Subject: Twin vacuum pick head for our small-parts handler

We build pick-and-place handlers and need a head with two vacuum nozzles that extend and retract independently. Nozzles are 100 mm apart and point down. One picks flat parts up to 100 g, the other parts up to 5 g. We want twice the holding force needed at 12 m/s² along the stroke. We need about 200 heads a year, mid-priced.

The handler supplies -0.85 bar through a 3.2 mm tube per nozzle. Its pushers do the moving: up to 15 N and 0.5 m/s, five million picks a year. Each pusher takes two M3 screws, 79 and 89 mm from the head's centre line, 67.5 mm ahead of the mounting face with the nozzle fully out. We need at least 17 mm of working stroke. A return spring must be able to hook onto either side; supply one hooking point.

The head bolts to a flat plate larger than itself, with two M4 screws 31 mm apart. A 5 mm round pin sits midway between them, and a 4 mm diamond pin 30 mm from it towards the light-part nozzle. Both stand 5 mm proud. Nothing may touch the plate during the stroke. Stay within 145 mm forward, 210 mm across and 25 mm thick, nozzles out, and under 400 g. Each nozzle should land within 0.3 mm sideways of its nest, also after a head swap.

The hall is dry and heated, with light dust. Greasing once a year is acceptable. A worn nozzle must be replaceable without disturbing the slides.

We assume an ordinary tooling shop: sawing, grinding, mills, lathes, wire erosion, sheet work, welding and printing, with outside plating, anodising, moulding and heat treatment, and catalogue suppliers for motion and pneumatics.

## Design

**What the picks and pushers ask**

The heavier part needs 0.1 kg × (9.8 + 12) m/s² = 2.2 N, the light one 0.11 N. Twice that is 4.4 N and 0.22 N.

Moving the heavier slide, estimated at 112 g, with its part takes 0.212 kg × 21.8 m/s² = 4.6 N. The pusher's 15 N leaves about 10 N for the spring and seal friction. The head therefore needs no actuator of its own, and so no cable.

The harder load is the pusher's offset. Its outer screw is 89 mm from the centre line, far outside the nozzle, so every push tries to tilt the slide.

I call the heavy-part side upper and the other lower, as they lie on the drawing. In the handler both point down.

**A C-shaped bridge between two slides**

The frame has to join a mounting face to two slides 100 mm apart. A plain solid plate is simplest. Filling the opening of the C back to the front of its upper block adds 29 × 68.5 × 15 mm of aluminium, about 80 g. That takes the estimated 350 g to 430 g, over the limit. The open C wins. It also lets a straight driver reach the upper carriage's screws.

The spine is 12 mm deep and 15 mm thick. The guides sit on the outer faces of the two arms.

At 200 a year I mill the bridge and both bodies from 6061-T6 and anodise them clear. Castings would need tooling and would still be milled on every seat. The bridge's two guide seats and their shoulders are cut in one set-up, so their parallelism does not depend on re-clamping.

**Ball guides for a long overhang**

With the nozzle out, the cup's lip is 95.5 mm ahead of the upper carriage's centre. A plain bearing 22 mm long with 0.02 mm of play would swing it 0.02 × 95.5 / 22 = 0.09 mm, and wear would add to that. I buy miniature recirculating-ball guides, size 9, with the short carriage.

The pusher's outer screw acts 36.7 mm from the upper ball rows: 15 N × 36.7 mm = 0.55 N m. The return spring pulls the other way with up to 10 N, about 10 mm inside those rows, and adds 0.1 N m. Over about 10 mm of ball row this is 65 N at each end, against a 1.2 kN rating. Counting 130 N in all, the usual cubic rule on a 50 km basis gives about 39,000 km. Five million picks are about 200 km. Dirt and grease will decide the life, not load.

A size 7 rail would carry this too. But two M2 screws 4 mm apart in its end would leave only 0.5 mm of steel beside each thread, before the ball grooves are cut.

On the upper side the carriage is fixed to the bridge and the rail travels. On the lower side the rail is fixed and the carriage travels. The loads do not force this mix. It costs a second body program and a second rail drilling.

**Stroke and stops**

The upper rail is 43.5 mm long: 22 mm of carriage, 20.5 mm of travel and 0.5 mm free at each end. The lower slide travels 20 mm. The handler's cams should stop each slide 0.5 mm before its stops, which leaves 19.5 and 19 mm of working stroke.

If a carriage simply ran against a plate on the rail's end, its seal and plastic return cap would take the blow. Instead, each 1 mm stop plate has a tongue that reaches past the carriage. The upper rear tongue runs in a closed slot in the bridge and stops that slide both ways. The lower tongue meets the end of a slot in the carriage body. Inward, that body closes on the bridge's foot. A third plate only keeps the upper carriage on its rail.

The plates are laser cut from hard 301 strip. With 15 N at the tip, 8.5 mm from the screw holes, the 6.6 mm of metal left between and beside the holes sees 15 × 8.5 / 1.1 mm³ = 116 MPa.

**Two bodies with the air inside**

Each body carries its nozzle, air port, pusher tab and half of a guide. An outside tube to the nozzle would be one more thing to catch in the nests. I drill the passage instead: 3 mm in from the side port, meeting 3 mm along the nozzle's axis. Both holes are blind, so no plugs are needed.

The tab is 5 mm thick. Counted as only 12 mm wide, with 15 N at its very end, its root sees 15 × 21 / 50 mm³ = 6 MPa. Both bodies have an M3 thread for a spring post, and one post is supplied.

**Nozzles that come off with one screw**

Threading a nozzle straight into the body would save two machined parts, but the nozzle is thread-locked, and would have to be broken loose and its thread cleaned at the handler. Instead, the nozzle screws into a stainless sleeve pressed into a small plate, milled from 6061-T6. One M4 screw frees the plate; its thread in the aluminium body takes the wear of each change. A spigot and a dowel bring it back to its place.

The plate is alike on both faces, so one part serves both sides, turned over. The sleeve and nozzle are turned from 303. The nozzle's barrel is round. With the plate off, a 2.5 mm key reaches a socket in its stud through the sleeve. The press fit is 0.020 to 0.050 mm tight. I estimate that it holds 1.3 N m at its loosest, against 1 N m of tightening; this needs a test, as does breaking the locked thread loose.

Both nozzles end in a 4 mm button. On the heavy side it takes a bought 10 mm nitrile cup. Counted only to the inside of its 9.3 mm lip, the cup pulls 0.085 N/mm² × 67.9 mm² = 5.8 N. The bare tip's 2.6 mm mouth pulls 0.085 × 5.3 = 0.45 N.

**Bought parts and tubes**

The guides, cup, O-rings, dowels, screws, spring post and M5 push-in fittings are catalogue items, with the rails cut and drilled to order. The fittings face outward and travel with the slides, so the handler's tubes need a loop for 20.5 mm of movement.

**Assembly and service**

The nozzle plates are built first and screwed to their bodies. The upper guide gets its stop plates and goes onto the rail body.

The upper slide is then screwed to the bridge from inside the C. Those screws lie 7.5 mm off the middle plane and the foot's face only 5.5 mm, so a straight driver passes. The lower guide follows. Its rear screw goes in first; then the carriage is run in to uncover the front one. The carriage body goes on last, before the cup.

Removing the upper guide with a straight driver later means taking off the lower slide first.

**Check against the brief**

- Nozzle spacing: met, 100 mm.
- Holding force: met for the flat parts, 5.8 N against 4.4 N. The light side's 0.45 N against 0.22 N counts on a sealed face, which a bare steel tip does not ensure. It is to be tried on your parts; if it leaks, that nozzle needs a cup too.
- Working stroke: met, 19 mm on the shorter side against 17 mm.
- Size: met, 129.5 × 186 × 22 mm with the nozzles out, against 145 × 210 × 25 mm.
- Mass: 350 g is an estimate; to be weighed.
- Clear of the plate: met. Fully in, the upper arm ends 0.5 mm in front of it and the stop screws' heads 0.4 mm.
- Landing within 0.3 mm: to be tested. A 0.02 mm misfit along the carriage's 14.5 mm steel block gives 0.13 mm at the cup. The spigot's play gives 0.05 mm, and 0.03 mm of play at the diamond pin another 0.05 mm: 0.23 mm together, before any play at the round pin. The mounting face is only 15 mm thick, so 0.01 mm of tilt across it adds 0.09 mm and breaks the limit. These fits and the face's squareness need tolerances before release.
- Mounting, pusher, spring and tube interfaces: met. M4 threads 31 mm apart, a 5 mm hole midway and a 4 mm hole 30 mm from it, 6 mm deep for a pin standing 5 mm proud; M3 threads at 79 and 89 mm, 67.5 mm ahead; a post thread on each side; 3.2 mm fittings.
- Nozzle change without touching the slides: met.
- Five million picks and yearly greasing: load life is ample; grease life in dust is to be tested, as the guides have no covers.
- Price: not costed; quotes for 200 heads a year are still to be obtained.

The stops are the weak spot. They are metal on metal. An empty slide arriving at 0.5 m/s would put an estimated 800 MPa into a stop plate, and more at its holes. Full-hard 301 yields at about 965 MPa. The stress at the holes, with the pusher's mass included, must be worked out, and the plate strengthened or a buffer added if it is too high. Whether they survive an overrun then needs a test, and they are no buffer for every stroke, so the cams must do the stopping. The cup also reaches 3.5 mm further than the bare tip, which the cams must allow for.

design.py (build123d, millimetres) builds the pieces and their assembly, and ends with product, the parts list, where each made piece names the folder of its shop programs. Its other words: bodies: what moves as one, the first standing still; joins: how the copies of a body hold; joints: a tree, each at 0 in the pose drawn; stops: copies that meet at the end of a range; order: each copy with the way it comes from, and how far; show: about six seconds of the product at work; stands: false if it is held, hung or bolted down; mounted: what a wall, door or bench holds; part_of: the larger machine; yearly: how many are made in a year; spec: the ratings, loads, sizes and flows of such a product; aside: pushed off its place meanwhile; tools: tool points with their payload; tolerances: datums, sizes and fits that matter, by piece.

FILE: design.py
"""Twin vacuum pick head: two nozzle slides on miniature ball guides, carried by a C-bridge."""
import math

from build123d import *


# Holes and threads
PITCH = {1.2: 0.25, 2: 0.4, 3: 0.5, 4: 0.7, 5: 0.8}  # ISO metric coarse
CLEARANCE = {2: 2.2, 3: 3.4, 4: 4.5}  # ISO 273: fine for M2, medium for the others
LEAD_IN = 0.3  # chamfer on bores and spigots
REAM_STOCK, REAM_SHORT = 0.2, 0.6  # left in a hole for its reamer, which stops short of the drill's point
DRILL_POINT = 140

# Thicknesses, each centred on the middle plane; they meet in square steps or in 45 degree ramps
PAD_T = 21  # where a carriage is screwed on
STRIP_T = 17  # outer strip of a body, its tab and the lower arm
CORE_T = 15  # inner part of a body, its lug and the nozzle plate
SPINE_T = 15
ARM_T = 12  # upper arm
SEAT_T = 11  # where a rail is screwed on
UNDER = 11.5  # from the middle plane down to the back of a carriage's shoulder
MIDDLE = UNDER  # the middle plane over the floor

# Miniature profile guide, size 9, short carriage with two holes
RAIL_W, RAIL_H = 9, 5.5
TRACK_R, TRACK_Z = 0.8, 3.7  # ball grooves
GUIDE_H, GUIDE_GAP, GUIDE_PLAY = 10, 2, 0.1
CARRIAGE_L, CARRIAGE_W, STEEL_L, SEAL_L = 22, 20, 14.5, 1
CAP_L = (CARRIAGE_L - STEEL_L) / 2 - SEAL_L
GUIDE_SCREW = 3
CARRIAGE_HOLES, CARRIAGE_TAP = 15, 3  # the size's standard pitch across, and its thread depth; screws end 0.5 short of it
SEAL_SCREW_D, SEAL_SCREW_Y, SEAL_SCREW_Z = 1.2, 7, 5.5
SEAL_SCREW_L, SEAL_TAP = 6, 3
TAPPED_RAIL_L, TAPPED_RAIL_PITCH = 43.5, 17  # drilled to order
BORED_RAIL_L = 45
BORED_RAIL_PITCH = 20  # the standard pitch
RAIL_SINK_D, RAIL_SINK = 6, 3.3
SHOULDER_H = 1  # reference shoulder under each rail
LEDGE_H = 2  # reference shoulder under each carriage

# Stop plates on the rails' ends; heights are counted from the rail's base
STOP_T, STOP_SCREW, STOP_SCREW_H = 1, 2, 3
STOP_SCREW_PITCH, STOP_SCREW_L, STOP_TAP = 4, 3.5, 3  # two screws side by side clock each plate
STOP_HOLES = [k * STOP_SCREW_PITCH / 2 for k in (-1, 1)]
STOP_W, STOP_HEEL_W, STOP_LIFT, STOP_R = 11, 6, 0.5, 0.5  # the heel stands clear of the rail's seat
TONGUE_W, TONGUE_ROOT, TONGUE_TIP = 3, 8.5, 11.5  # the tongue reaches past the carriage into a stop slot
SLOT_W, SLOT_R, SLOT_DEPTH = 9, 3, 2  # stop slots, sunk under the level of the carriages' seats
SEAL_GAP = 0.5  # left between plate and wiper seal when the tongue meets the end of its slot

# Bridge: origin on the back of the spine, midway between the nozzles
SPINE_W, SPINE_END, INSIDE_R, SPINE_CHAMFER = 12, -50, 6, 0.4
BLOCK_X0, BLOCK_X1, BLOCK_Y0, BLOCK_Y1 = -41, -25, 32, 46  # carries the upper carriage
BAND_Y, LEDGE_X = 44, -26  # a band rises from the block's underside, and runs on as the carriage's shoulder
POCKET_W, POCKET_R, POCKET_WALL, POCKET_WEB = 11, 2, 4.5, 3.5
FOOT_X, FOOT_Y0, FOOT_Y1, FOOT_RAMP_X = -48, -54.5, -36.5, -17.5  # carries the lower rail
MOUNT_Y = 15.5
MOUNT_SCREW, MOUNT_DOWEL = 4, 5  # M4 threads and an H7 hole
CLOCK_D, CLOCK_Y, CLOCK_DEPTH = 4, -30, 6  # blind H7 hole for the machine's diamond pin
FOOT_TAP = 7
UPPER_CARRIAGE_X, LOWER_CARRIAGE_X, BORED_RAIL_X = -34, -35, -24
BORED_RAIL_HOLES = [BORED_RAIL_X + k * BORED_RAIL_PITCH / 2 for k in (-1, 1)]

# Both bodies: origin on the nose, on the nozzle's axis; y is counted outward
NOSE_X, NOZZLE_Y = -104, 50
BODY_L, INNER_Y, STRIP_Y, OUTER_Y = 36, -6, 11, 22
LUG_L, LUG_Y = 9, -20
TAB_X0, TAB_X1, TAB_Y, TAB_R, TAB_CHAMFER = 31.5, 36.5, 43, 3, 2
TAB_SCREW, TAB_HOLES = 3, (29, 39)
CROSS_HOLE_D, CROSS_HOLE_X, CROSS_HOLE_Y = 3.5, 35, 17
PORT_X, POST_X = 14.5, 23.5
PORT, PORT_TAP, PORT_LEAD_IN = 5, 5.5, 0.15  # standard M5 x 0.8 air port, with a flat land for the gasket
PASSAGE_D, PASSAGE_L = 3, 17.5  # vacuum drillings
SOCKET_D, SOCKET_L, SOCKET_LEAD_IN = 7, 7, 0.6  # H7, takes the sleeve's spigot and its O-ring
POST_SCREW, POST_TAP = 3, 6  # both bodies are tapped for a spring post
PLATE_SCREW, PLATE_SCREW_Y = 4, -14
DOWEL_D, DOWEL_Y, DOWEL_Z = 2.5, -7, 1.5  # ISO 2338; it clocks the nozzle plate about the spigot
DOWEL_L, DOWEL_IN, DOWEL_PRESS, DOWEL_SLIP = 12, 5, 0.02, 0.03

# Rail body (upper slide)
ARM_END, ARM_RAMP_X, ARM_RAMP_R = 83, 32, 2
SEAT_Y = BLOCK_Y1 + GUIDE_H - NOZZLE_Y
SLIT_W = 1
SHOULDER_X = 47
TAPPED_RAIL_X = UPPER_CARRIAGE_X - NOSE_X + CARRIAGE_L / 2 + SEAL_GAP - TAPPED_RAIL_L / 2
TAPPED_RAIL_HOLES = [TAPPED_RAIL_X + k * TAPPED_RAIL_PITCH for k in (-1, 0, 1)]
ARM_NOTCH_W, ARM_NOTCH_Y = 7, 15.5

# Carriage body (lower slide)
PAD_X0, PAD_X1 = 55, 76.5
PAD_Y = GUIDE_H - FOOT_Y0 - NOZZLE_Y
NECK_Y = PAD_Y - LEDGE_H
PAD_SCREW_X = LOWER_CARRIAGE_X - NOSE_X
PAD_NOTCH_W, PAD_NOTCH_Y = 6.5, 17
PAD_SEAT_R = 3  # where the shoulder meets the step
RECESS_D, RECESS_Y, RECESS_DEPTH = 10, 5.5, 2  # room for the stop screws' heads when the body closes on the foot

# Nozzle plate, sleeve and nozzle
PLATE_T, PLATE_Y0, PLATE_Y1 = 3.5, -19, 8
BOSS_D, BOSS_L = 11, 5
SHANK_D, SHANK_PRESS = 8, 0.05  # an oversize shank pressed into an H7 seat: this fit alone holds the sleeve, and bears the nozzle's tightening
SPIGOT_L, SPIGOT_PLAY, SPIGOT_GROOVE = 6, 0.1, 3
SLEEVE_BORE = 3.2  # passes the key that turns the nozzle
SPIGOT_RING_D, NOZZLE_RING_D, RING_CORD, GROOVE_W = 5.5, 4, 1, 1.5  # O-rings, each squeezed by a quarter
STUD, STUD_L, SLEEVE_TAP = 5, 7.5, 8.7
SEAL_BORE_D, SEAL_BORE_L = 5.5, 1.8  # in the sleeve, for the nozzle's O-ring
BARREL_D, BARREL_L, CONE_L = 10.5, 8, 3
NIPPLE_D, NIPPLE_L, BUTTON_D, BUTTON_L = 3, 1, 4, 1.5  # takes a push-on cup
NOZZLE_BORE, NOZZLE_BORE_L, TIP_MOUTH, BARREL_BORE = 1.6, 5.5, 2.6, 2  # at the tip, and behind it
HEX_SOCKET, HEX_SOCKET_L = 2.55, 3.8  # in the stud's end, for the ISO 2936 key of 2.5, as in an M5 set screw
HEX_PILOT_L, HEX_LEAD_IN = 4.5, 0.2  # drilled as wide as the flats, with room for the broach's chips
NOZZLE_L = BARREL_L + CONE_L + NIPPLE_L + BUTTON_L
CUP_Z0, CUP_Z1, CUP_BASE_D, CUP_WAIST_D, CUP_LIP_D = 9, 17, 9.5, 8, 10.5
CUP_THROAT = 2.7  # tight on the nipple's neck, where it seals

# Push-in fitting and spring post
TUBE_D, FITTING_STUD, FITTING_BORE = 3.2, 4, 2.5
GASKET_D, GASKET_H, HEX_AF, HEX_TOP, FITTING_D, FITTING_H = 6.8, 1.5, 7, 8, 6.3, 14
COLLAR_D, COLLAR_Z0, COLLAR_Z1 = 6.5, 14.8, 17
COLLAR_STEM, COLLAR_IN, COLLAR_BARB = 4.4, 3, 0.3
POST_D, POST_FOOT, POST_NECK_D, POST_NECK_L, POST_L, POST_STUD = 5.5, 0.5, 4, 2.5, 5.5, 5

# Screws: head diameter, head height, key or recess
CAP_HEAD = {3: (5.5, 3, 2.5)}  # ISO 4762
PAN_HEAD = {1.2: (2.2, 0.7, 1.2), 2: (3.5, 0.6, 2), 4: (8, 3.1, 4.4)}  # the guide maker's own, JCIS 10-70 type 2, ISO 7045
WASHER_D, WASHER_T = {3: 5.6, 4: 7}, {3: 1, 4: 1.2}  # captive spring washers, DIN 7980
ARM_SCREW_L, BLOCK_SCREW_L, PAD_SCREW_L, RAIL_SCREW_L, PLATE_SCREW_L = 14, 8, 6, 8, 12

# Travel of the slides, from their outer stops toward the bridge; run in, both stay in front of the mounting face
UPPER_TRAVEL = TAPPED_RAIL_L - CARRIAGE_L - 2 * SEAL_GAP
LOWER_TRAVEL = FOOT_X - (NOSE_X + BODY_L)
OVERTRAVEL = 0.5  # the handler's cams bring a slide to rest so far short of each stop
UPPER_SLOT_X0 = NOSE_X + TAPPED_RAIL_X + TAPPED_RAIL_L / 2  # in the bridge
UPPER_SLOT_X1 = UPPER_SLOT_X0 + STOP_T + UPPER_TRAVEL
LOWER_SLOT_X1 = BORED_RAIL_X - BORED_RAIL_L / 2 - NOSE_X  # in the carriage body

ON_FLOOR = (Align.CENTER, Align.CENTER, Align.MIN)
HANGING = (Align.CENTER, Align.CENTER, Align.MAX)


def point_length(d):
    return d / 2 / math.tan(math.radians(DRILL_POINT / 2))


def tap_drill(d, depth):
    """Diameter and depth of the hole that is drilled for a blind thread."""
    return round(d - PITCH[d], 2), depth + 2 * PITCH[d]


def reamer_drill(d, depth):
    """Diameter and depth of the hole that is drilled for a blind reamed one."""
    return round(d - REAM_STOCK, 2), depth + REAM_SHORT


def half_section(points):
    """A closed (radius, z) outline to revolve about Z."""
    with BuildSketch(Plane.XZ) as section:
        with BuildLine():
            Polyline(*points, close=True)
        make_face()
    return section.sketch


def bore(*steps, lead_in=LEAD_IN, blind=True):
    """The room of a stepped hole that runs down from z = 0; each step is (diameter, depth)."""
    mouth = steps[0][0] / 2
    points, top = [(0, 0)] + [(mouth + lead_in, 0)] * bool(lead_in), lead_in
    for (d, depth), (next_d, _) in zip(steps, [*steps[1:], (0, 0)]):
        points += [(d / 2, -top), (d / 2, -depth)]
        top = depth + point_length(d - next_d) * bool(blind or next_d)
    with BuildPart() as room:
        revolve(half_section([*points, (0, -top)]), Axis.Z)
    return room.part


def tapped(d, depth):
    return bore((d, depth), tap_drill(d, depth))


def through(d, depth, lead_in=LEAD_IN):
    return bore((d, depth), lead_in=lead_in, blind=False)


def facing(origin, normal):
    return Plane(origin, z_dir=normal).location


def stop_slot(x0, x1, floor):
    """The floor of a stop slot, at that y."""
    with BuildSketch(Plane.XZ.offset(-floor)) as slot:
        with Locations(((x0 + x1) / 2, 0)):
            RectangleRounded(x1 - x0, SLOT_W, SLOT_R)
    return slot.sketch


def make_bridge():
    block_ramp, foot_ramp, band_ramp = (PAD_T - SPINE_T) / 2, (SPINE_T - SEAT_T) / 2, UNDER - PAD_T / 2
    with BuildPart() as bridge:
        with BuildSketch() as outline:
            with BuildLine():
                Polyline((0, FOOT_Y0), (0, BLOCK_Y1), (BLOCK_X0, BLOCK_Y1), (BLOCK_X0, BLOCK_Y0), (-SPINE_W, BLOCK_Y0),
                         (-SPINE_W, FOOT_Y1), (FOOT_X, FOOT_Y1), (FOOT_X, FOOT_Y0), close=True)
            make_face()
            fillet(outline.vertices().filter_by_position(Axis.X, -SPINE_W - 1, -SPINE_W + 1), INSIDE_R)
        extrude(amount=PAD_T / 2, both=True)
        # Band under the block, and the reference shoulder of the size 9 carriage
        with BuildSketch(Plane.YZ.offset(BLOCK_X0)):
            Polygon((BAND_Y, -PAD_T / 2), (BAND_Y + band_ramp, -UNDER), (BLOCK_Y1, -UNDER), (BLOCK_Y1, -PAD_T / 2), align=None)
        extrude(amount=BLOCK_X1 - BLOCK_X0)
        with Locations((BLOCK_X0, BLOCK_Y1, -UNDER)):
            Box(LEDGE_X - BLOCK_X0, LEDGE_H, UNDER - CARRIAGE_W / 2, align=Align.MIN)
        # Both faces fall from the carriage block to the spine, and from the spine to the foot
        with BuildSketch(Plane.XZ):
            Polygon((BLOCK_X1 - band_ramp, UNDER), (BLOCK_X1 + block_ramp, SPINE_T / 2), (0, SPINE_T / 2), (0, UNDER), align=None)
            mirror(about=Plane.XZ)
        extrude(amount=-BLOCK_Y1, mode=Mode.SUBTRACT)
        with BuildSketch(Plane.XZ):
            Polygon((FOOT_X, SEAT_T / 2), (FOOT_RAMP_X, SEAT_T / 2), (FOOT_RAMP_X + foot_ramp, SPINE_T / 2), (0, SPINE_T / 2),
                    (0, PAD_T / 2), (FOOT_X, PAD_T / 2), align=None)
            mirror(about=Plane.XZ)
        extrude(amount=-FOOT_Y0, mode=Mode.SUBTRACT)
        # On top the spine ends short of the rail; underneath it runs on to the foot's edge
        with Locations((FOOT_X / 2, (FOOT_Y0 + SPINE_END) / 2, (SEAT_T + PAD_T) / 4)):
            Box(-FOOT_X, SPINE_END - FOOT_Y0, (PAD_T - SEAT_T) / 2, mode=Mode.SUBTRACT)
        # The spine's edges round the opening are broken
        rim = bridge.edges().filter_by(lambda edge: math.isclose(abs(edge.center().Z), SPINE_T / 2))
        chamfer(rim.filter_by_position(Axis.Y, FOOT_Y1, BLOCK_Y0 + SPINE_CHAMFER).filter_by_position(Axis.X, BLOCK_X1, -SPINE_W / 2), SPINE_CHAMFER)
        # Seat of the size 9 rail: reference shoulder and threads
        with Locations((FOOT_X / 2, FOOT_Y0 - SHOULDER_H / 2, -(SEAT_T + RAIL_W) / 4)):
            Box(-FOOT_X, SHOULDER_H, (SEAT_T - RAIL_W) / 2)
        with Locations(*[facing((x, FOOT_Y0, 0), (0, -1, 0)) for x in BORED_RAIL_HOLES]):
            add(tapped(GUIDE_SCREW, FOOT_TAP), mode=Mode.SUBTRACT)
        # Pockets and holes for the screws of the size 9 carriage
        for k in (-1, 1):
            with BuildSketch(Plane.XY.offset(k * POCKET_WEB / 2)):
                with Locations((UPPER_CARRIAGE_X, BLOCK_Y0)):
                    RectangleRounded(POCKET_W, 2 * (BLOCK_Y1 - POCKET_WALL - BLOCK_Y0), POCKET_R)
            extrude(amount=k * PAD_T / 2, mode=Mode.SUBTRACT)
            with Locations(facing((UPPER_CARRIAGE_X, BLOCK_Y1, k * CARRIAGE_HOLES / 2), (0, 1, 0))):
                add(through(CLEARANCE[GUIDE_SCREW], POCKET_WALL, lead_in=0), mode=Mode.SUBTRACT)
        # The ends of this slot stop the upper slide both ways
        extrude(stop_slot(UPPER_SLOT_X0, UPPER_SLOT_X1, BLOCK_Y1 - SLOT_DEPTH), amount=-SLOT_DEPTH, mode=Mode.SUBTRACT)
        # Two screws and a dowel hold the spine in the machine
        for y, d in ((-MOUNT_Y, MOUNT_SCREW), (0, MOUNT_DOWEL), (MOUNT_Y, MOUNT_SCREW)):
            with Locations(facing((0, y, 0), (1, 0, 0))):
                add(through(d, SPINE_W), mode=Mode.SUBTRACT)
        # A second pin, off centre, clocks the head and lets it on one way only
        with Locations(facing((0, CLOCK_Y, 0), (1, 0, 0))):
            add(bore((CLOCK_D, CLOCK_DEPTH), reamer_drill(CLOCK_D, CLOCK_DEPTH)), mode=Mode.SUBTRACT)
    return bridge.part


def manifold():
    """What both bodies share: block, lug, tab and vacuum passage."""
    with BuildPart() as block:
        with BuildSketch():
            Polygon((0, LUG_Y), (LUG_L, LUG_Y), (LUG_L, INNER_Y), (BODY_L, INNER_Y), (BODY_L, STRIP_Y), (0, STRIP_Y), align=None)
        extrude(amount=CORE_T / 2, both=True)
        with BuildSketch() as strip:
            Polygon((0, STRIP_Y), (BODY_L, STRIP_Y), (BODY_L, OUTER_Y), (TAB_X1, OUTER_Y), (TAB_X1, TAB_Y), (TAB_X0, TAB_Y),
                    (TAB_X0, OUTER_Y), (0, OUTER_Y), align=None)
            fillet(strip.vertices().sort_by_distance((TAB_X0, OUTER_Y, 0))[0], TAB_R)
        extrude(amount=STRIP_T / 2, both=True)
        chamfer(block.edges().filter_by(Axis.X).group_by(Axis.Y)[-1], TAB_CHAMFER)
        # The machine's pusher is screwed to the tab
        with Locations(*[facing((TAB_X1, y, 0), (1, 0, 0)) for y in TAB_HOLES]):
            add(through(TAB_SCREW, TAB_X1 - TAB_X0), mode=Mode.SUBTRACT)
        # Vacuum passage from the M5 port to the sleeve's socket
        with Locations(facing((PORT_X, OUTER_Y, 0), (0, 1, 0))):
            add(bore((PORT, PORT_TAP), tap_drill(PORT, PORT_TAP), (PASSAGE_D, OUTER_Y), lead_in=PORT_LEAD_IN), mode=Mode.SUBTRACT)
        with Locations(facing((0, 0, 0), (-1, 0, 0))):
            add(bore((SOCKET_D, SOCKET_L), reamer_drill(SOCKET_D, SOCKET_L), (PASSAGE_D, PASSAGE_L), lead_in=SOCKET_LEAD_IN), mode=Mode.SUBTRACT)
        # Screw and dowel of the nozzle plate, and the thread for a spring post
        with Locations(facing((0, PLATE_SCREW_Y, 0), (-1, 0, 0))):
            add(through(PLATE_SCREW, LUG_L), mode=Mode.SUBTRACT)
        with Locations(facing((0, DOWEL_Y, DOWEL_Z), (-1, 0, 0))):
            add(bore((DOWEL_D - DOWEL_PRESS, DOWEL_IN), reamer_drill(DOWEL_D, DOWEL_IN)), mode=Mode.SUBTRACT)
        with Locations(facing((POST_X, INNER_Y, 0), (0, -1, 0))):
            add(tapped(POST_SCREW, POST_TAP), mode=Mode.SUBTRACT)
    return block.part


def make_rail_body():
    ramp = (STRIP_T - ARM_T) / 2
    with BuildPart() as body:
        add(manifold())
        # The tab and the root of the arm are thinned down a ramp
        for k in (-1, 1):
            for z, grown in ((ARM_T / 2, 0), (STRIP_T / 2, ramp)):
                with BuildSketch(Plane.XY.offset(k * z)):
                    with Locations((ARM_RAMP_X + ramp - grown, STRIP_Y + (CORE_T - ARM_T) / 2 - grown)):
                        RectangleRounded(TAB_Y + 2 * grown, TAB_Y + 2 * grown, ARM_RAMP_R + grown, align=(Align.MIN, Align.MIN))
            loft(ruled=True, mode=Mode.SUBTRACT)
        with Locations((BODY_L, STRIP_Y, 0)):
            Box(ARM_END - BODY_L, OUTER_Y - STRIP_Y, ARM_T, align=(Align.MIN, Align.MIN, Align.CENTER))
        # Seat of the size 9 rail, freed from the block by a slit
        with Locations((BODY_L + SLIT_W, SEAT_Y, 0)):
            Box(ARM_END - BODY_L - SLIT_W, STRIP_Y - SEAT_Y, SEAT_T, align=(Align.MIN, Align.MIN, Align.CENTER))
        with Locations((SHOULDER_X, SEAT_Y, -SEAT_T / 2)):  # reference shoulder
            Box(ARM_END - SHOULDER_X, SHOULDER_H, (SEAT_T - RAIL_W) / 2, align=(Align.MIN, Align.MAX, Align.MIN))
        # Notches and holes for the rail's screws
        with BuildSketch(Plane.XZ.offset(-OUTER_Y)):
            with Locations(*[(x, ARM_T / 2) for x in TAPPED_RAIL_HOLES]):
                SlotCenterToCenter(ARM_T, ARM_NOTCH_W, rotation=90)
        extrude(amount=OUTER_Y - ARM_NOTCH_Y, mode=Mode.SUBTRACT)
        with Locations(*[facing((x, ARM_NOTCH_Y, 0), (0, 1, 0)) for x in TAPPED_RAIL_HOLES]):
            add(through(CLEARANCE[GUIDE_SCREW], ARM_NOTCH_Y - SEAT_Y), mode=Mode.SUBTRACT)
        with Locations((CROSS_HOLE_X, CROSS_HOLE_Y, 0)):
            Hole(CROSS_HOLE_D / 2)
    return body.part


def make_carriage_body():
    ramp, under_ramp = (PAD_T - STRIP_T) / 2, UNDER - STRIP_T / 2
    with BuildPart() as body:
        add(manifold())
        # The arm rises up a ramp to the pad for the size 9 carriage
        with BuildSketch(Plane.XZ.offset(-OUTER_Y)):
            Polygon((BODY_L, -STRIP_T / 2), (PAD_X0 - under_ramp, -STRIP_T / 2), (PAD_X0, -UNDER), (PAD_X1, -UNDER),
                    (PAD_X1, PAD_T / 2), (PAD_X0, PAD_T / 2), (PAD_X0 - ramp, STRIP_T / 2), (BODY_L, STRIP_T / 2), align=None)
        extrude(amount=OUTER_Y - NECK_Y)
        # The carriage's seat leaves its reference shoulder on the underside
        with BuildSketch(Plane.XZ.offset(-PAD_Y)) as seat:
            with Locations((PAD_X0, -CARRIAGE_W / 2)):
                Rectangle(PAD_X1 - PAD_X0, PAD_T, align=(Align.MIN, Align.MIN))
            fillet(seat.vertices().group_by(Axis.X)[0].sort_by(Axis.Y)[0], PAD_SEAT_R)
        extrude(amount=LEDGE_H, mode=Mode.SUBTRACT)
        # The far end of this slot is the lower slide's outer stop
        extrude(stop_slot(BODY_L, LOWER_SLOT_X1, PAD_Y + SLOT_DEPTH), amount=SLOT_DEPTH + LEDGE_H, mode=Mode.SUBTRACT)
        with BuildSketch(Plane.XZ.offset(-OUTER_Y)):
            with Locations(*[(PAD_SCREW_X, k * CARRIAGE_HOLES) for k in (-1, 1)]):
                SlotCenterToCenter(CARRIAGE_HOLES, PAD_NOTCH_W, rotation=90)
        extrude(amount=OUTER_Y - PAD_NOTCH_Y, mode=Mode.SUBTRACT)
        with Locations(*[facing((PAD_SCREW_X, PAD_NOTCH_Y, k * CARRIAGE_HOLES / 2), (0, 1, 0)) for k in (-1, 1)]):
            add(through(CLEARANCE[GUIDE_SCREW], PAD_NOTCH_Y - PAD_Y), mode=Mode.SUBTRACT)
        with Locations((CROSS_HOLE_X, CROSS_HOLE_Y, 0)):
            Hole(CROSS_HOLE_D / 2)
        # Recess for the stop screws' heads
        with Locations(facing((BODY_L, RECESS_Y, 0), (1, 0, 0))):
            Cylinder(RECESS_D / 2, RECESS_DEPTH, align=HANGING, mode=Mode.SUBTRACT)
        mirror(about=Plane.XZ, mode=Mode.REPLACE)
    return body.part


def make_nozzle_plate():
    """Flat and chamfered alike on both faces, so that it serves either body, turned over."""
    with BuildPart() as plate:
        with Locations((0, (PLATE_Y0 + PLATE_Y1) / 2, 0)):
            Box(CORE_T, PLATE_Y1 - PLATE_Y0, PLATE_T)
        for x, y, d in ((0, 0, SHANK_D), (DOWEL_Z, DOWEL_Y, DOWEL_D + DOWEL_SLIP), (0, PLATE_SCREW_Y, CLEARANCE[PLATE_SCREW])):
            with Locations((x, y, 0)):
                Hole(d / 2)
        chamfer(plate.edges().filter_by(GeomType.CIRCLE), LEAD_IN)
    return plate.part


def sleeve_outside():
    """(radius, z) from the spigot's end to the boss's face; z = 0 is the shoulder on the plate."""
    spigot, shank, boss = (SOCKET_D - SPIGOT_PLAY) / 2, (SHANK_D + SHANK_PRESS) / 2, BOSS_D / 2
    end, step = -PLATE_T - SPIGOT_L, LEAD_IN - PLATE_T
    return [(spigot - LEAD_IN, end), (spigot, end + LEAD_IN), (spigot, step), (shank - LEAD_IN, step), (shank, step + LEAD_IN),
            (shank, 0), (boss, 0), (boss, BOSS_L - LEAD_IN), (boss - LEAD_IN, BOSS_L)]


def make_nozzle_sleeve():
    with BuildPart() as sleeve:
        revolve(half_section([(0, -PLATE_T - SPIGOT_L), *sleeve_outside(), (0, BOSS_L)]), Axis.Z)
        # O-ring groove, seal bore and M5 thread for the nozzle
        groove, root = -PLATE_T - SPIGOT_GROOVE, SPIGOT_RING_D / 2
        revolve(half_section([(root, groove), (root, groove - GROOVE_W), (SOCKET_D, groove - GROOVE_W), (SOCKET_D, groove)]), Axis.Z, mode=Mode.SUBTRACT)
        with Locations((0, 0, BOSS_L)):
            add(bore((STUD, SLEEVE_TAP), tap_drill(STUD, SLEEVE_TAP), lead_in=0), mode=Mode.SUBTRACT)
            add(through(SEAL_BORE_D, SEAL_BORE_L), mode=Mode.SUBTRACT)
        Hole(SLEEVE_BORE / 2)
    return sleeve.part


def nozzle_outside():
    """(radius, z) from the shoulder on the sleeve to the tip."""
    barrel, neck, button = BARREL_D / 2, NIPPLE_D / 2, BUTTON_D / 2
    return [(barrel - LEAD_IN, 0), (barrel, LEAD_IN), (barrel, BARREL_L), (neck, BARREL_L + CONE_L), (neck, NOZZLE_L - BUTTON_L),
            (button, NOZZLE_L - BUTTON_L), (button, NOZZLE_L - LEAD_IN), (button - LEAD_IN, NOZZLE_L)]


def make_nozzle():
    with BuildPart() as nozzle:
        revolve(half_section([(0, 0), *nozzle_outside(), (0, NOZZLE_L)]), Axis.Z)
        # M5 stud, whose relief is the O-ring's groove
        Cylinder(NOZZLE_RING_D / 2, GROOVE_W, align=HANGING)
        with Locations((0, 0, -GROOVE_W)):
            Cylinder(STUD / 2, STUD_L - GROOVE_W, align=HANGING)
        chamfer(nozzle.faces().sort_by(Axis.Z)[0].edges(), 2 * LEAD_IN)
        # Vacuum bore, countersunk at the tip; in the stud's end it is broached for the key
        with Locations(facing((0, 0, -STUD_L), (0, 0, -1))):
            add(bore((HEX_SOCKET, HEX_PILOT_L), (BARREL_BORE, STUD_L + NOZZLE_L - NOZZLE_BORE_L), lead_in=HEX_LEAD_IN), mode=Mode.SUBTRACT)
        with Locations((0, 0, NOZZLE_L)):
            CounterSinkHole(NOZZLE_BORE / 2, TIP_MOUTH / 2, NOZZLE_BORE_L, counter_sink_angle=90)
        with BuildSketch(Plane.XY.offset(-STUD_L)):
            RegularPolygon(HEX_SOCKET / 2, 6, major_radius=False)
        extrude(amount=HEX_SOCKET_L, mode=Mode.SUBTRACT)
    return nozzle.part


def stop_plate_outline():
    """Corners from the heel round the tongue and back; both tapers are 45 degrees."""
    half = [(STOP_HEEL_W / 2, STOP_LIFT), (STOP_W / 2, STOP_LIFT + (STOP_W - STOP_HEEL_W) / 2), (STOP_W / 2, TONGUE_ROOT - (STOP_W - TONGUE_W) / 2),
            (TONGUE_W / 2, TONGUE_ROOT), (TONGUE_W / 2, TONGUE_TIP)]
    return half + [(-x, y) for x, y in reversed(half)]


def make_stop_plate():
    """Origin in the middle of the rail's base."""
    with BuildPart() as plate:
        with BuildSketch() as outline:
            Polygon(*stop_plate_outline(), align=None)
            fillet(outline.vertices(), STOP_R)
            with Locations(*[(x, STOP_SCREW_H) for x in STOP_HOLES]):
                Circle(CLEARANCE[STOP_SCREW] / 2, mode=Mode.SUBTRACT)
        extrude(amount=STOP_T)
    return plate.part


def rail_section(play=0):
    """The rail across X; grown by the play it is the carriage's channel."""
    with BuildSketch(Plane.YZ) as section:
        Rectangle(RAIL_W + 2 * play, RAIL_H + play, align=(Align.CENTER, Align.MIN))
        chamfer(section.vertices().group_by(Axis.Y)[-1], LEAD_IN)
        with Locations((-RAIL_W / 2, TRACK_Z), (RAIL_W / 2, TRACK_Z)):
            Circle(TRACK_R - play / 2, mode=Mode.SUBTRACT)
    return section.sketch


def rail_blank(length):
    with BuildPart() as rail:
        Box(length, RAIL_W, RAIL_H, align=ON_FLOOR)
        chamfer(rail.faces().filter_by(Axis.X).edges(), LEAD_IN)
        extrude(rail_section(), amount=length, both=True, mode=Mode.INTERSECT)
        with Locations(*[facing((k * length / 2, y, STOP_SCREW_H), (k, 0, 0)) for k in (-1, 1) for y in STOP_HOLES]):
            Cylinder(STOP_SCREW / 2, STOP_TAP, align=HANGING, mode=Mode.SUBTRACT)
    return rail.part


def make_tapped_rail():
    with BuildPart() as rail:
        add(rail_blank(TAPPED_RAIL_L))
        with GridLocations(TAPPED_RAIL_PITCH, 1, 3, 1):
            Hole(GUIDE_SCREW / 2)
    return rail.part


def make_bored_rail():
    with BuildPart() as rail:
        add(rail_blank(BORED_RAIL_L))
        with Locations((0, 0, RAIL_H)):
            with GridLocations(BORED_RAIL_PITCH, 1, 2, 1):
                CounterBoreHole(CLEARANCE[GUIDE_SCREW] / 2, RAIL_SINK_D / 2, RAIL_SINK)
    return rail.part


def saddle(length, inset):
    """A slice of the carriage, smaller than its steel block by the inset."""
    with BuildPart() as slice_:
        with Locations((0, 0, GUIDE_GAP)):
            Box(length, CARRIAGE_W - 2 * inset, GUIDE_H - GUIDE_GAP - inset, align=ON_FLOOR)
        chamfer(slice_.edges().filter_by(Axis.X), LEAD_IN)
        extrude(rail_section(GUIDE_PLAY), amount=length, both=True, mode=Mode.SUBTRACT)
        for k in (-1, 1):
            with Locations(*[facing((k * length / 2, j * SEAL_SCREW_Y, SEAL_SCREW_Z), (k, 0, 0)) for j in (-1, 1)]):
                Cylinder(SEAL_SCREW_D / 2, SEAL_TAP, align=HANGING, mode=Mode.SUBTRACT)
    return slice_.part


def make_carriage():
    with BuildPart() as carriage:
        add(saddle(STEEL_L, 0))
        with Locations((0, 0, GUIDE_H)):
            Box(STEEL_L, RAIL_W, 0.2, align=HANGING, mode=Mode.SUBTRACT)
            with GridLocations(1, CARRIAGE_HOLES, 1, 2):
                add(bore((GUIDE_SCREW, CARRIAGE_TAP), lead_in=0), mode=Mode.SUBTRACT)
    return carriage.part


def make_return_cap():
    with BuildPart() as cap:
        add(saddle(CAP_L, 0.15))
    return cap.part


def make_end_seal():
    with BuildPart() as seal:
        add(saddle(SEAL_L, 0.4))
    return seal.part


def make_suction_cup():
    """In the nozzle's coordinates: its throat snaps in behind the button."""
    cone_end, button_back = BARREL_L + CONE_L, NOZZLE_L - BUTTON_L
    on_cone = BARREL_D / 2 - (BARREL_D - NIPPLE_D) / 2 * (CUP_Z0 - BARREL_L) / CONE_L
    waist = NOZZLE_L + 1
    with BuildPart() as cup:
        revolve(half_section([(on_cone, CUP_Z0), (CUP_BASE_D / 2, CUP_Z0), (CUP_BASE_D / 2, cone_end), (CUP_WAIST_D / 2, waist),
                              (CUP_LIP_D / 2, CUP_Z1 - 0.6), (CUP_LIP_D / 2, CUP_Z1), (CUP_LIP_D / 2 - 0.6, CUP_Z1), (BUTTON_D / 2 + 1, waist + 0.5),
                              (BUTTON_D / 2, waist + 0.5), (BUTTON_D / 2, button_back), (CUP_THROAT / 2, button_back), (CUP_THROAT / 2, cone_end),
                              (NIPPLE_D / 2, cone_end)]), Axis.Z)
    return cup.part


def make_fitting():
    with BuildPart() as fitting:
        with BuildSketch(Plane.XY.offset(GASKET_H)):
            RegularPolygon(HEX_AF / 2, 6, major_radius=False)
        extrude(amount=HEX_TOP - GASKET_H)
        revolve(half_section([(0, GASKET_H), (HEX_AF / 2, GASKET_H), (HEX_AF / 2 + 1, GASKET_H + 0.6), (HEX_AF / 2 + 1, HEX_TOP - 0.6),
                              (HEX_AF / 2, HEX_TOP), (0, HEX_TOP)]), Axis.Z, mode=Mode.INTERSECT)
        Cylinder(GASKET_D / 2, GASKET_H, align=ON_FLOOR)
        Cylinder(FITTING_D / 2, FITTING_H, align=ON_FLOOR)
        Cylinder(PORT / 2, FITTING_STUD, align=HANGING)
        chamfer(fitting.faces().sort_by(Axis.Z)[-1].edges() + fitting.faces().sort_by(Axis.Z)[0].edges(), 0.4)
        with Locations((0, 0, FITTING_H)):
            Cylinder(COLLAR_STEM / 2, COLLAR_IN, align=HANGING, mode=Mode.SUBTRACT)
            Cylinder(TUBE_D / 2, FITTING_H - HEX_TOP / 2, align=HANGING, mode=Mode.SUBTRACT)
        with Locations((0, 0, FITTING_H - COLLAR_IN)):
            Cylinder(COLLAR_STEM / 2 + COLLAR_BARB, 2, mode=Mode.SUBTRACT)
        Hole(FITTING_BORE / 2)
    return fitting.part


def make_release_collar():
    with BuildPart() as collar:
        with Locations((0, 0, COLLAR_Z0)):
            Cylinder(COLLAR_D / 2, COLLAR_Z1 - COLLAR_Z0, align=ON_FLOOR)
            fillet(collar.faces().sort_by(Axis.Z)[-1].edges(), 0.6)
        with Locations((0, 0, FITTING_H - COLLAR_IN)):
            Cylinder(COLLAR_STEM / 2, COLLAR_Z0 - FITTING_H + COLLAR_IN, align=ON_FLOOR)
            Cone(COLLAR_STEM / 2, COLLAR_STEM / 2 + COLLAR_BARB, 1, align=ON_FLOOR)
        Cylinder(TUBE_D / 2, COLLAR_Z1, align=ON_FLOOR, mode=Mode.SUBTRACT)
    return collar.part


def make_spring_post():
    with BuildPart() as post:
        with Locations((0, 0, POST_NECK_L)):
            Cylinder(POST_D / 2, POST_L - POST_NECK_L, align=ON_FLOOR)
        chamfer(post.edges().filter_by(GeomType.CIRCLE), LEAD_IN)
        Cylinder(POST_D / 2, POST_FOOT, align=ON_FLOOR)
        Cylinder(POST_NECK_D / 2, POST_NECK_L, align=ON_FLOOR)
        Cylinder(POST_SCREW / 2, POST_STUD, align=HANGING)
        chamfer(post.faces().sort_by(Axis.Z)[0].edges(), LEAD_IN)
        with BuildSketch(Plane.XY.offset(POST_L)):
            RegularPolygon(CAP_HEAD[POST_SCREW][2] / 2, 6, major_radius=False)
        extrude(amount=-2, mode=Mode.SUBTRACT)
    return post.part


def make_o_ring(d):
    with BuildPart() as ring:
        Torus((d + RING_CORD) / 2, RING_CORD / 2)
    return ring.part


def make_dowel():
    with BuildPart() as dowel:
        Cylinder(DOWEL_D / 2, DOWEL_L, align=ON_FLOOR)
        chamfer(dowel.edges().filter_by(GeomType.CIRCLE), DOWEL_D / 10)
    return dowel.part


def make_cap_screw(d, length):
    head_d, head_h, key = CAP_HEAD[d]
    with BuildPart() as screw:
        Cylinder(head_d / 2, head_h, align=ON_FLOOR)
        Cylinder(d / 2, length, align=HANGING)
        chamfer(screw.faces().sort_by(Axis.Z)[-1].edges() + screw.faces().sort_by(Axis.Z)[0].edges(), d / 10)
        with BuildSketch(Plane.XY.offset(head_h)):
            RegularPolygon(key / 2, 6, major_radius=False)
        extrude(amount=-0.55 * head_h, mode=Mode.SUBTRACT)
    return screw.part


def make_pan_screw(d, length):
    head_d, head_h, recess = PAN_HEAD[d]
    with BuildPart() as screw:
        Cylinder(head_d / 2, head_h, align=ON_FLOOR)
        fillet(screw.faces().sort_by(Axis.Z)[-1].edges(), 0.7 * head_h)
        Cylinder(d / 2, length, align=HANGING)
        chamfer(screw.faces().sort_by(Axis.Z)[0].edges(), d / 10)
        with BuildSketch(Plane.XY.offset(head_h)):
            Rectangle(recess, recess / 5)
            Rectangle(recess / 5, recess)
        extrude(amount=-0.6 * head_h, mode=Mode.SUBTRACT)
    return screw.part


def with_washer(make_screw, d, length):
    """A screw with its captive spring washer, whose underside is the origin."""
    with BuildPart() as screw:
        Cylinder(WASHER_D[d] / 2, WASHER_T[d], align=ON_FLOOR)
        chamfer(screw.faces().sort_by(Axis.Z)[-1].edges(), WASHER_T[d] / 4)
        with Locations((0, 0, WASHER_T[d])):
            add(make_screw(d, length))
    return screw.part

if __name__ == "__main__":
    bridge, rail_body, carriage_body = make_bridge(), make_rail_body(), make_carriage_body()
    nozzle_plate, sleeve, nozzle, cup = make_nozzle_plate(), make_nozzle_sleeve(), make_nozzle(), make_suction_cup()
    tapped_rail, bored_rail, stop_plate = make_tapped_rail(), make_bored_rail(), make_stop_plate()
    carriage, return_cap, end_seal = make_carriage(), make_return_cap(), make_end_seal()
    fitting, collar, post, dowel = make_fitting(), make_release_collar(), make_spring_post(), make_dowel()
    spigot_ring, nozzle_ring = make_o_ring(SPIGOT_RING_D), make_o_ring(NOZZLE_RING_D)
    arm_screw, block_screw, pad_screw = (with_washer(make_cap_screw, GUIDE_SCREW, length) for length in (ARM_SCREW_L, BLOCK_SCREW_L, PAD_SCREW_L))
    rail_screw, plate_screw = make_cap_screw(GUIDE_SCREW, RAIL_SCREW_L), with_washer(make_pan_screw, PLATE_SCREW, PLATE_SCREW_L)
    stop_screw, seal_screw = make_pan_screw(STOP_SCREW, STOP_SCREW_L), make_pan_screw(SEAL_SCREW_D, SEAL_SCREW_L)

    frame = Pos(0, 0, MIDDLE)
    upper, lower = frame * Pos(NOSE_X, NOZZLE_Y), frame * Pos(NOSE_X, -NOZZLE_Y)
    bodies = ((upper, 1), (lower, -1))
    to_nose, to_back, to_lower, to_upper = Rot(0, -90, 0), Rot(0, 90, 0), Rot(90, 0, 0), Rot(-90, 0, 0)  # where a piece's z points
    upper_rail = upper * Pos(TAPPED_RAIL_X, SEAT_Y) * to_lower
    lower_rail = frame * Pos(BORED_RAIL_X, FOOT_Y0) * to_lower
    carriages = [frame * Pos(UPPER_CARRIAGE_X, BLOCK_Y1 + GUIDE_H) * to_lower, frame * Pos(LOWER_CARRIAGE_X, FOOT_Y0) * to_lower]
    carriage_ends = [place * Rot(0, 0, turn) for place in carriages for turn in (180, 0)]
    rail_ends = [place * Rot(0, 0, turn) * Plane.YZ.location * Pos(0, 0, length / 2)
                 for place, length, turn in ((upper_rail, TAPPED_RAIL_L, 180), (upper_rail, TAPPED_RAIL_L, 0), (lower_rail, BORED_RAIL_L, 180))]
    sleeves = [place * Pos(-PLATE_T, 0) * to_nose for place, side in bodies]
    nozzles = [place * Pos(0, 0, BOSS_L) for place in sleeves]
    ports = [upper * Pos(PORT_X, OUTER_Y) * to_upper, lower * Pos(PORT_X, -OUTER_Y) * to_lower * Rot(0, 0, 30)]
    two_holes = [Pos(0, 0, k * CARRIAGE_HOLES / 2) for k in (1, -1)]

    assembly = Compound(children=[
        frame * bridge,  # Bridge-1
        upper * rail_body,  # Rail body-1
        lower * carriage_body,  # Carriage body-1
        upper_rail * tapped_rail,  # Tapped rail-1
        lower_rail * bored_rail,  # Counterbored rail-1
        *[place * carriage for place in carriages],  # Carriage
        *[place * Pos((STEEL_L + CAP_L) / 2, 0) * return_cap for place in carriage_ends],  # Return cap
        *[place * Pos((CARRIAGE_L - SEAL_L) / 2, 0) * end_seal for place in carriage_ends],  # End seal
        *[place * Pos(CARRIAGE_L / 2, k * SEAL_SCREW_Y, SEAL_SCREW_Z) * to_back * seal_screw for place in carriage_ends for k in (-1, 1)],  # Seal screw
        *[place * stop_plate for place in rail_ends],  # Stop plate
        *[place * Pos(x, STOP_SCREW_H, STOP_T) * stop_screw for place in rail_ends for x in STOP_HOLES],  # Stop screw
        *[upper * Pos(x, ARM_NOTCH_Y) * to_upper * arm_screw for x in TAPPED_RAIL_HOLES],  # Arm screw
        *[frame * Pos(UPPER_CARRIAGE_X, BLOCK_Y1 - POCKET_WALL) * hole * to_lower * block_screw for hole in two_holes],  # Block screw
        *[frame * Pos(x, FOOT_Y0 - RAIL_H + RAIL_SINK) * to_lower * rail_screw for x in BORED_RAIL_HOLES],  # Rail screw
        *[lower * Pos(PAD_SCREW_X, -PAD_NOTCH_Y) * hole * to_lower * pad_screw for hole in two_holes],  # Pad screw
        upper * Pos(-PLATE_T / 2, 0) * to_nose * nozzle_plate,  # Nozzle plate-1
        lower * Pos(-PLATE_T / 2, 0) * to_nose * Rot(180, 0, 0) * nozzle_plate,  # Nozzle plate-2
        *[place * Pos(-PLATE_T, side * PLATE_SCREW_Y) * to_nose * plate_screw for place, side in bodies],  # Plate screw
        *[place * Pos(DOWEL_IN, side * DOWEL_Y, DOWEL_Z) * to_nose * dowel for place, side in bodies],  # Dowel
        *[place * sleeve for place in sleeves],  # Nozzle sleeve
        *[place * nozzle for place in nozzles],  # Nozzle
        *[place * Pos(0, 0, -PLATE_T - SPIGOT_GROOVE - GROOVE_W / 2) * spigot_ring for place in sleeves],  # Spigot O-ring
        *[place * Pos(0, 0, -GROOVE_W / 2) * nozzle_ring for place in nozzles],  # Nozzle O-ring
        nozzles[0] * cup,  # Suction cup-1
        *[place * fitting for place in ports],  # Push-in fitting
        *[place * collar for place in ports],  # Release collar
        upper * Pos(POST_X, INNER_Y) * to_lower * post,  # Spring post-1
    ])


def copies(piece, *numbers):
    return [f"{piece}-{n}" for n in numbers]


def thread(male, d, start, end):
    return {"male": male, "d": d, "pitch": PITCH[d], "from": start, "to": end}


def rail_end_threads(length):
    return [thread(False, STOP_SCREW, [k * length / 2, y, STOP_SCREW_H], [k * (length / 2 - STOP_TAP), y, STOP_SCREW_H]) for k in (-1, 1) for y in STOP_HOLES]


def carriage_threads():
    for_load = [thread(False, GUIDE_SCREW, [0, k * CARRIAGE_HOLES / 2, GUIDE_H], [0, k * CARRIAGE_HOLES / 2, GUIDE_H - CARRIAGE_TAP]) for k in (-1, 1)]
    return for_load + [thread(False, SEAL_SCREW_D, [k * STEEL_L / 2, j * SEAL_SCREW_Y, SEAL_SCREW_Z], [k * (STEEL_L / 2 - SEAL_TAP), j * SEAL_SCREW_Y, SEAL_SCREW_Z])
                       for k in (-1, 1) for j in (-1, 1)]


def washer_screw(kind, d, length):
    return {"bought": f"{kind} M{d} x {length} with captive spring washer, stainless A2", "material": "stainless steel", "finish": "stainless steel",
            "threads": [thread(True, d, [0, 0, 0], [0, 0, WASHER_T[d] - length])]}


def whole_carriage(n):
    return [f"Carriage-{n}", *copies("Return cap", 2 * n - 1, 2 * n), *copies("End seal", 2 * n - 1, 2 * n), *copies("Seal screw", *range(4 * n - 3, 4 * n + 1))]


def vacuum_parts(n):
    single = ("Nozzle plate", "Plate screw", "Dowel", "Nozzle sleeve", "Spigot O-ring", "Nozzle", "Nozzle O-ring", "Push-in fitting", "Release collar")
    return [f"{piece}-{n}" for piece in single]


def put(names, way, travel):
    return {"put": names if isinstance(names, list) else [names], "from": way, "travel": travel}


def nozzle_groups(n):
    """A nozzle with its O-ring, then the plate with its sleeve and that nozzle, which a key through the sleeve tightens to 1 N m."""
    return [{"group": f"nozzle {n}", "steps": [{"put": [f"Nozzle-{n}"]}, put(f"Nozzle O-ring-{n}", BACK, 10)]},
            {"group": f"nozzle plate {n}", "steps": [{"put": [f"Nozzle plate-{n}"]}, put(f"Nozzle sleeve-{n}", NOSE, 15),
                                                     put(f"Spigot O-ring-{n}", BACK, 10), put(f"@nozzle {n}", NOSE, 12)]}]


def vacuum_steps(n, outward):
    return [put(f"Dowel-{n}", NOSE, 10), put([f"Push-in fitting-{n}", f"Release collar-{n}"], outward, 10),
            put(f"@nozzle plate {n}", NOSE, 15), put(f"Plate screw-{n}", NOSE, 20)]


def stop_steps(n, way):
    return [put(f"Stop plate-{n}", way, 10), put(copies("Stop screw", 2 * n - 1, 2 * n), way, 10)]


def onto_shoulder(group, way, clear):
    """A slide comes in with carriage and shoulder just apart; they are pressed together while the screws are tightened."""
    return {"put": [group], "path": [[0, 0, clear], [20 * k for k in way]]}


NOSE, BACK, UPPER, LOWER = [-1, 0, 0], [1, 0, 0], [0, 1, 0], [0, -1, 0]
GUIDE = "profile rail and carriage miniature 9, short, 1.2 kN"
FITTING = "miniature push-in pneumatic fitting M5, 3.2 mm tube, straight, with gasket, vacuum to 10 bar"
ANODISED = {"material": "aluminium 6061-T6", "finish": "bright aluminium"}
TIP_X = NOSE_X - PLATE_T - BOSS_L - NOZZLE_L
CUP_X = NOSE_X - PLATE_T - BOSS_L - CUP_Z1
UPPER_HOME, LOWER_HOME = UPPER_TRAVEL - OVERTRAVEL, LOWER_TRAVEL - OVERTRAVEL
VACUUM = -0.85  # bar

product = {
    "name": "Twin vacuum pick head on a C-bridge",
    "yearly": 200,
    "part_of": "pick-and-place handler",
    "stands": False,
    "mounted": ["Bridge-1"],
    "pieces": {
        "Bridge": {"folder": "bridge", **ANODISED},
        "Rail body": {"folder": "rail_body", **ANODISED},
        "Carriage body": {"folder": "carriage_body", **ANODISED},
        "Nozzle plate": {"folder": "nozzle_plate", **ANODISED},
        # Sleeve and nozzle are turned from cold-drawn bar
        "Nozzle sleeve": {"folder": "nozzle_sleeve", "material": "stainless steel 303", "finish": "stainless steel",
                          "threads": [thread(False, STUD, [0, 0, BOSS_L - SEAL_BORE_L], [0, 0, BOSS_L - SLEEVE_TAP])]},
        "Nozzle": {"folder": "nozzle", "material": "stainless steel 303", "finish": "stainless steel",
                   "threads": [thread(True, STUD, [0, 0, -GROOVE_W], [0, 0, -STUD_L])]},
        "Stop plate": {"folder": "stop_plate", "material": "stainless spring steel 301", "finish": "stainless steel"},
        # Two guides are ordered, each a rail with its carriage, cut to length and drilled by their maker; they share one name
        "Tapped rail": {"bought": GUIDE, "material": "stainless steel", "finish": "ground steel", "grams": 15,
                        "threads": rail_end_threads(TAPPED_RAIL_L) + [thread(False, GUIDE_SCREW, [x - TAPPED_RAIL_X, 0, 0], [x - TAPPED_RAIL_X, 0, RAIL_H]) for x in TAPPED_RAIL_HOLES]},
        "Counterbored rail": {"bought": GUIDE, "material": "stainless steel", "finish": "ground steel", "grams": 15, "threads": rail_end_threads(BORED_RAIL_L)},
        "Carriage": {"bought": GUIDE, "material": "stainless steel", "finish": "ground steel", "grams": 11, "threads": carriage_threads()},
        "Return cap": {"bought": GUIDE, "material": "acetal (POM)", "finish": "#2f8fe8 plastic", "grams": 0.4},
        "End seal": {"bought": GUIDE, "material": "rubber NBR", "finish": "black rubber", "grams": 0.2},
        "Seal screw": {"bought": GUIDE, "material": "stainless steel", "finish": "stainless steel", "grams": 0.06,
                       "threads": [thread(True, SEAL_SCREW_D, [0, 0, 0], [0, 0, -SEAL_SCREW_L])]},
        "Suction cup": {"bought": "vacuum suction cup 10 mm, flat, nitrile, push-on", "material": "rubber NBR", "finish": "black rubber", "grams": 0.4},
        "Push-in fitting": {"bought": FITTING, "material": "brass", "finish": "nickel", "grams": 3, "threads": [thread(True, PORT, [0, 0, 0], [0, 0, -FITTING_STUD])]},
        "Release collar": {"bought": FITTING, "material": "acetal (POM)", "finish": "light grey plastic", "grams": 0.1},
        "Spring post": {"bought": "spring anchor post M3, hexagon socket 2.5, stainless", "material": "stainless steel", "finish": "stainless steel", "grams": 1,
                        "threads": [thread(True, POST_SCREW, [0, 0, 0], [0, 0, -POST_STUD])]},
        "Spigot O-ring": {"bought": f"ORING {SPIGOT_RING_D}x{RING_CORD}", "material": "rubber NBR"},
        "Nozzle O-ring": {"bought": f"ORING {NOZZLE_RING_D}x{RING_CORD}", "material": "rubber NBR"},
        "Dowel": {"bought": f"ISO2338 {DOWEL_D}x{DOWEL_L}"},
        "Arm screw": washer_screw("socket cap screw", GUIDE_SCREW, ARM_SCREW_L),
        "Block screw": washer_screw("socket cap screw", GUIDE_SCREW, BLOCK_SCREW_L),
        "Pad screw": washer_screw("socket cap screw", GUIDE_SCREW, PAD_SCREW_L),
        "Plate screw": washer_screw("cross recess pan head screw", PLATE_SCREW, PLATE_SCREW_L),
        "Rail screw": {"bought": f"ISO4762 M{GUIDE_SCREW}x{RAIL_SCREW_L}", "finish": "stainless steel"},
        "Stop screw": {"bought": f"precision pan head screw M{STOP_SCREW} x {STOP_SCREW_L}, JCIS 10-70 type 2, stainless A2", "material": "stainless steel",
                       "finish": "stainless steel", "threads": [thread(True, STOP_SCREW, [0, 0, 0], [0, 0, -STOP_SCREW_L])]},
    },
    "bodies": {
        "bridge": ["Bridge-1"],
        "upper nozzle": ["Rail body-1", "Tapped rail-1", "Suction cup-1", "Spring post-1", *copies("Arm screw", 1, 2, 3),
                         *copies("Stop plate", 1, 2), *copies("Stop screw", 1, 2, 3, 4), *vacuum_parts(1)],
        "lower nozzle": ["Carriage body-1", *copies("Pad screw", 1, 2), *whole_carriage(2), *vacuum_parts(2)],
    },
    # Nozzles, rail screws, stop screws and the spring post have no washer, and go in with medium thread-locker
    "joins": [["Nozzle sleeve-1", "Nozzle plate-1", "press"], ["Nozzle sleeve-2", "Nozzle plate-2", "press"],
              ["Dowel-1", "Rail body-1", "press"], ["Dowel-2", "Carriage body-1", "press"],
              ["Suction cup-1", "Nozzle-1", "snap"],
              ["Release collar-1", "Push-in fitting-1", "snap"], ["Release collar-2", "Push-in fitting-2", "snap"]],
    "tolerances": {"Nozzle sleeve": {"features": [{"at": [(SHANK_D + SHANK_PRESS) / 2, 0, -PLATE_T / 2], "size": "h7"}]}},
    "joints": [
        {"name": "upper slide", "type": "slide", "on": "bridge", "moves": "upper nozzle",
         "at": [UPPER_CARRIAGE_X, NOZZLE_Y + SEAT_Y - TRACK_Z, MIDDLE], "axis": BACK, "range": [0, UPPER_TRAVEL]},
        {"name": "lower slide", "type": "slide", "on": "bridge", "moves": "lower nozzle",
         "at": [LOWER_CARRIAGE_X, FOOT_Y0 - TRACK_Z, MIDDLE], "axis": BACK, "range": [0, LOWER_TRAVEL]},
    ],
    # All four stops are metal on metal, and load no carriage; the first stop plate only keeps its carriage on the loose rail
    "stops": [{"joint": "upper slide", "at": 0, "between": ["Stop plate-2", "Bridge-1"]},
              {"joint": "upper slide", "at": UPPER_TRAVEL, "between": ["Stop plate-2", "Bridge-1"]},
              {"joint": "lower slide", "at": 0, "between": ["Carriage body-1", "Stop plate-3"]},
              {"joint": "lower slide", "at": LOWER_TRAVEL, "between": ["Carriage body-1", "Bridge-1"]}],
    "tools": [{"on": "Suction cup-1", "at": [CUP_X, NOZZLE_Y, MIDDLE], "payload_kg": 0.1},
              {"on": "Nozzle-2", "at": [TIP_X, -NOZZLE_Y, MIDDLE], "payload_kg": 0.005}],
    "order": [
        *nozzle_groups(1),
        *nozzle_groups(2),
        {"group": "upper guide", "steps": [{"put": ["Tapped rail-1", *whole_carriage(1)]}, *stop_steps(1, NOSE), *stop_steps(2, BACK)]},
        {"group": "upper slide", "steps": [{"put": ["Rail body-1"]}, put("Spring post-1", LOWER, 10), *vacuum_steps(1, UPPER),
                                           put("@upper guide", LOWER, 20), put(copies("Arm screw", 1, 2, 3), UPPER, 25)]},
        {"group": "lower guide", "steps": [{"put": ["Counterbored rail-1", *whole_carriage(2)]}, *stop_steps(3, NOSE)]},
        {"group": "lower slide", "steps": [{"put": ["Carriage body-1"]}, *vacuum_steps(2, LOWER)]},
        {"put": ["Bridge-1"]},
        onto_shoulder("@upper slide", UPPER, LEAD_IN),
        put(copies("Block screw", 1, 2), LOWER, 20),
        # The carriage stays on its rail, and is run in to uncover the front screw's hole
        put("@lower guide", LOWER, 20),
        put("Rail screw-2", LOWER, 15),
        {**put("Rail screw-1", LOWER, 15), "aside": {name: [LOWER_TRAVEL, 0, 0] for name in whole_carriage(2)}},
        onto_shoulder("@lower slide", LOWER, -LEAD_IN),
        put(copies("Pad screw", 1, 2), LOWER, 15),
        put("Suction cup-1", NOSE, 10),
    ],
    "show": [{"move": {"upper slide": UPPER_HOME, "lower slide": LOWER_HOME}, "seconds": 1},
             {"move": {"upper slide": OVERTRAVEL}, "seconds": 0.8}, {"move": {"upper slide": UPPER_HOME}, "seconds": 0.8},
             {"move": {"lower slide": OVERTRAVEL}, "seconds": 0.8}, {"move": {"lower slide": LOWER_HOME}, "seconds": 0.8},
             {"move": {"upper slide": OVERTRAVEL, "lower slide": OVERTRAVEL}, "seconds": 1.5}],
    "spec": {
        "size": [-CUP_X, 2 * (NOZZLE_Y + TAB_Y), PAD_T / 2 + UNDER],
        "grams": 350,
        "loads": [{"joint": "upper slide", "newtons": 15}, {"joint": "lower slide", "newtons": 15}],
        "flows": [{"of": "air", "bar": VACUUM, "bore": NOZZLE_BORE, "in": [NOSE_X + PORT_X, side * (NOZZLE_Y + OUTER_Y + HEX_TOP), MIDDLE],
                   "out": [TIP_X + 1, side * NOZZLE_Y, MIDDLE]} for side in (1, -1)],
    },
}
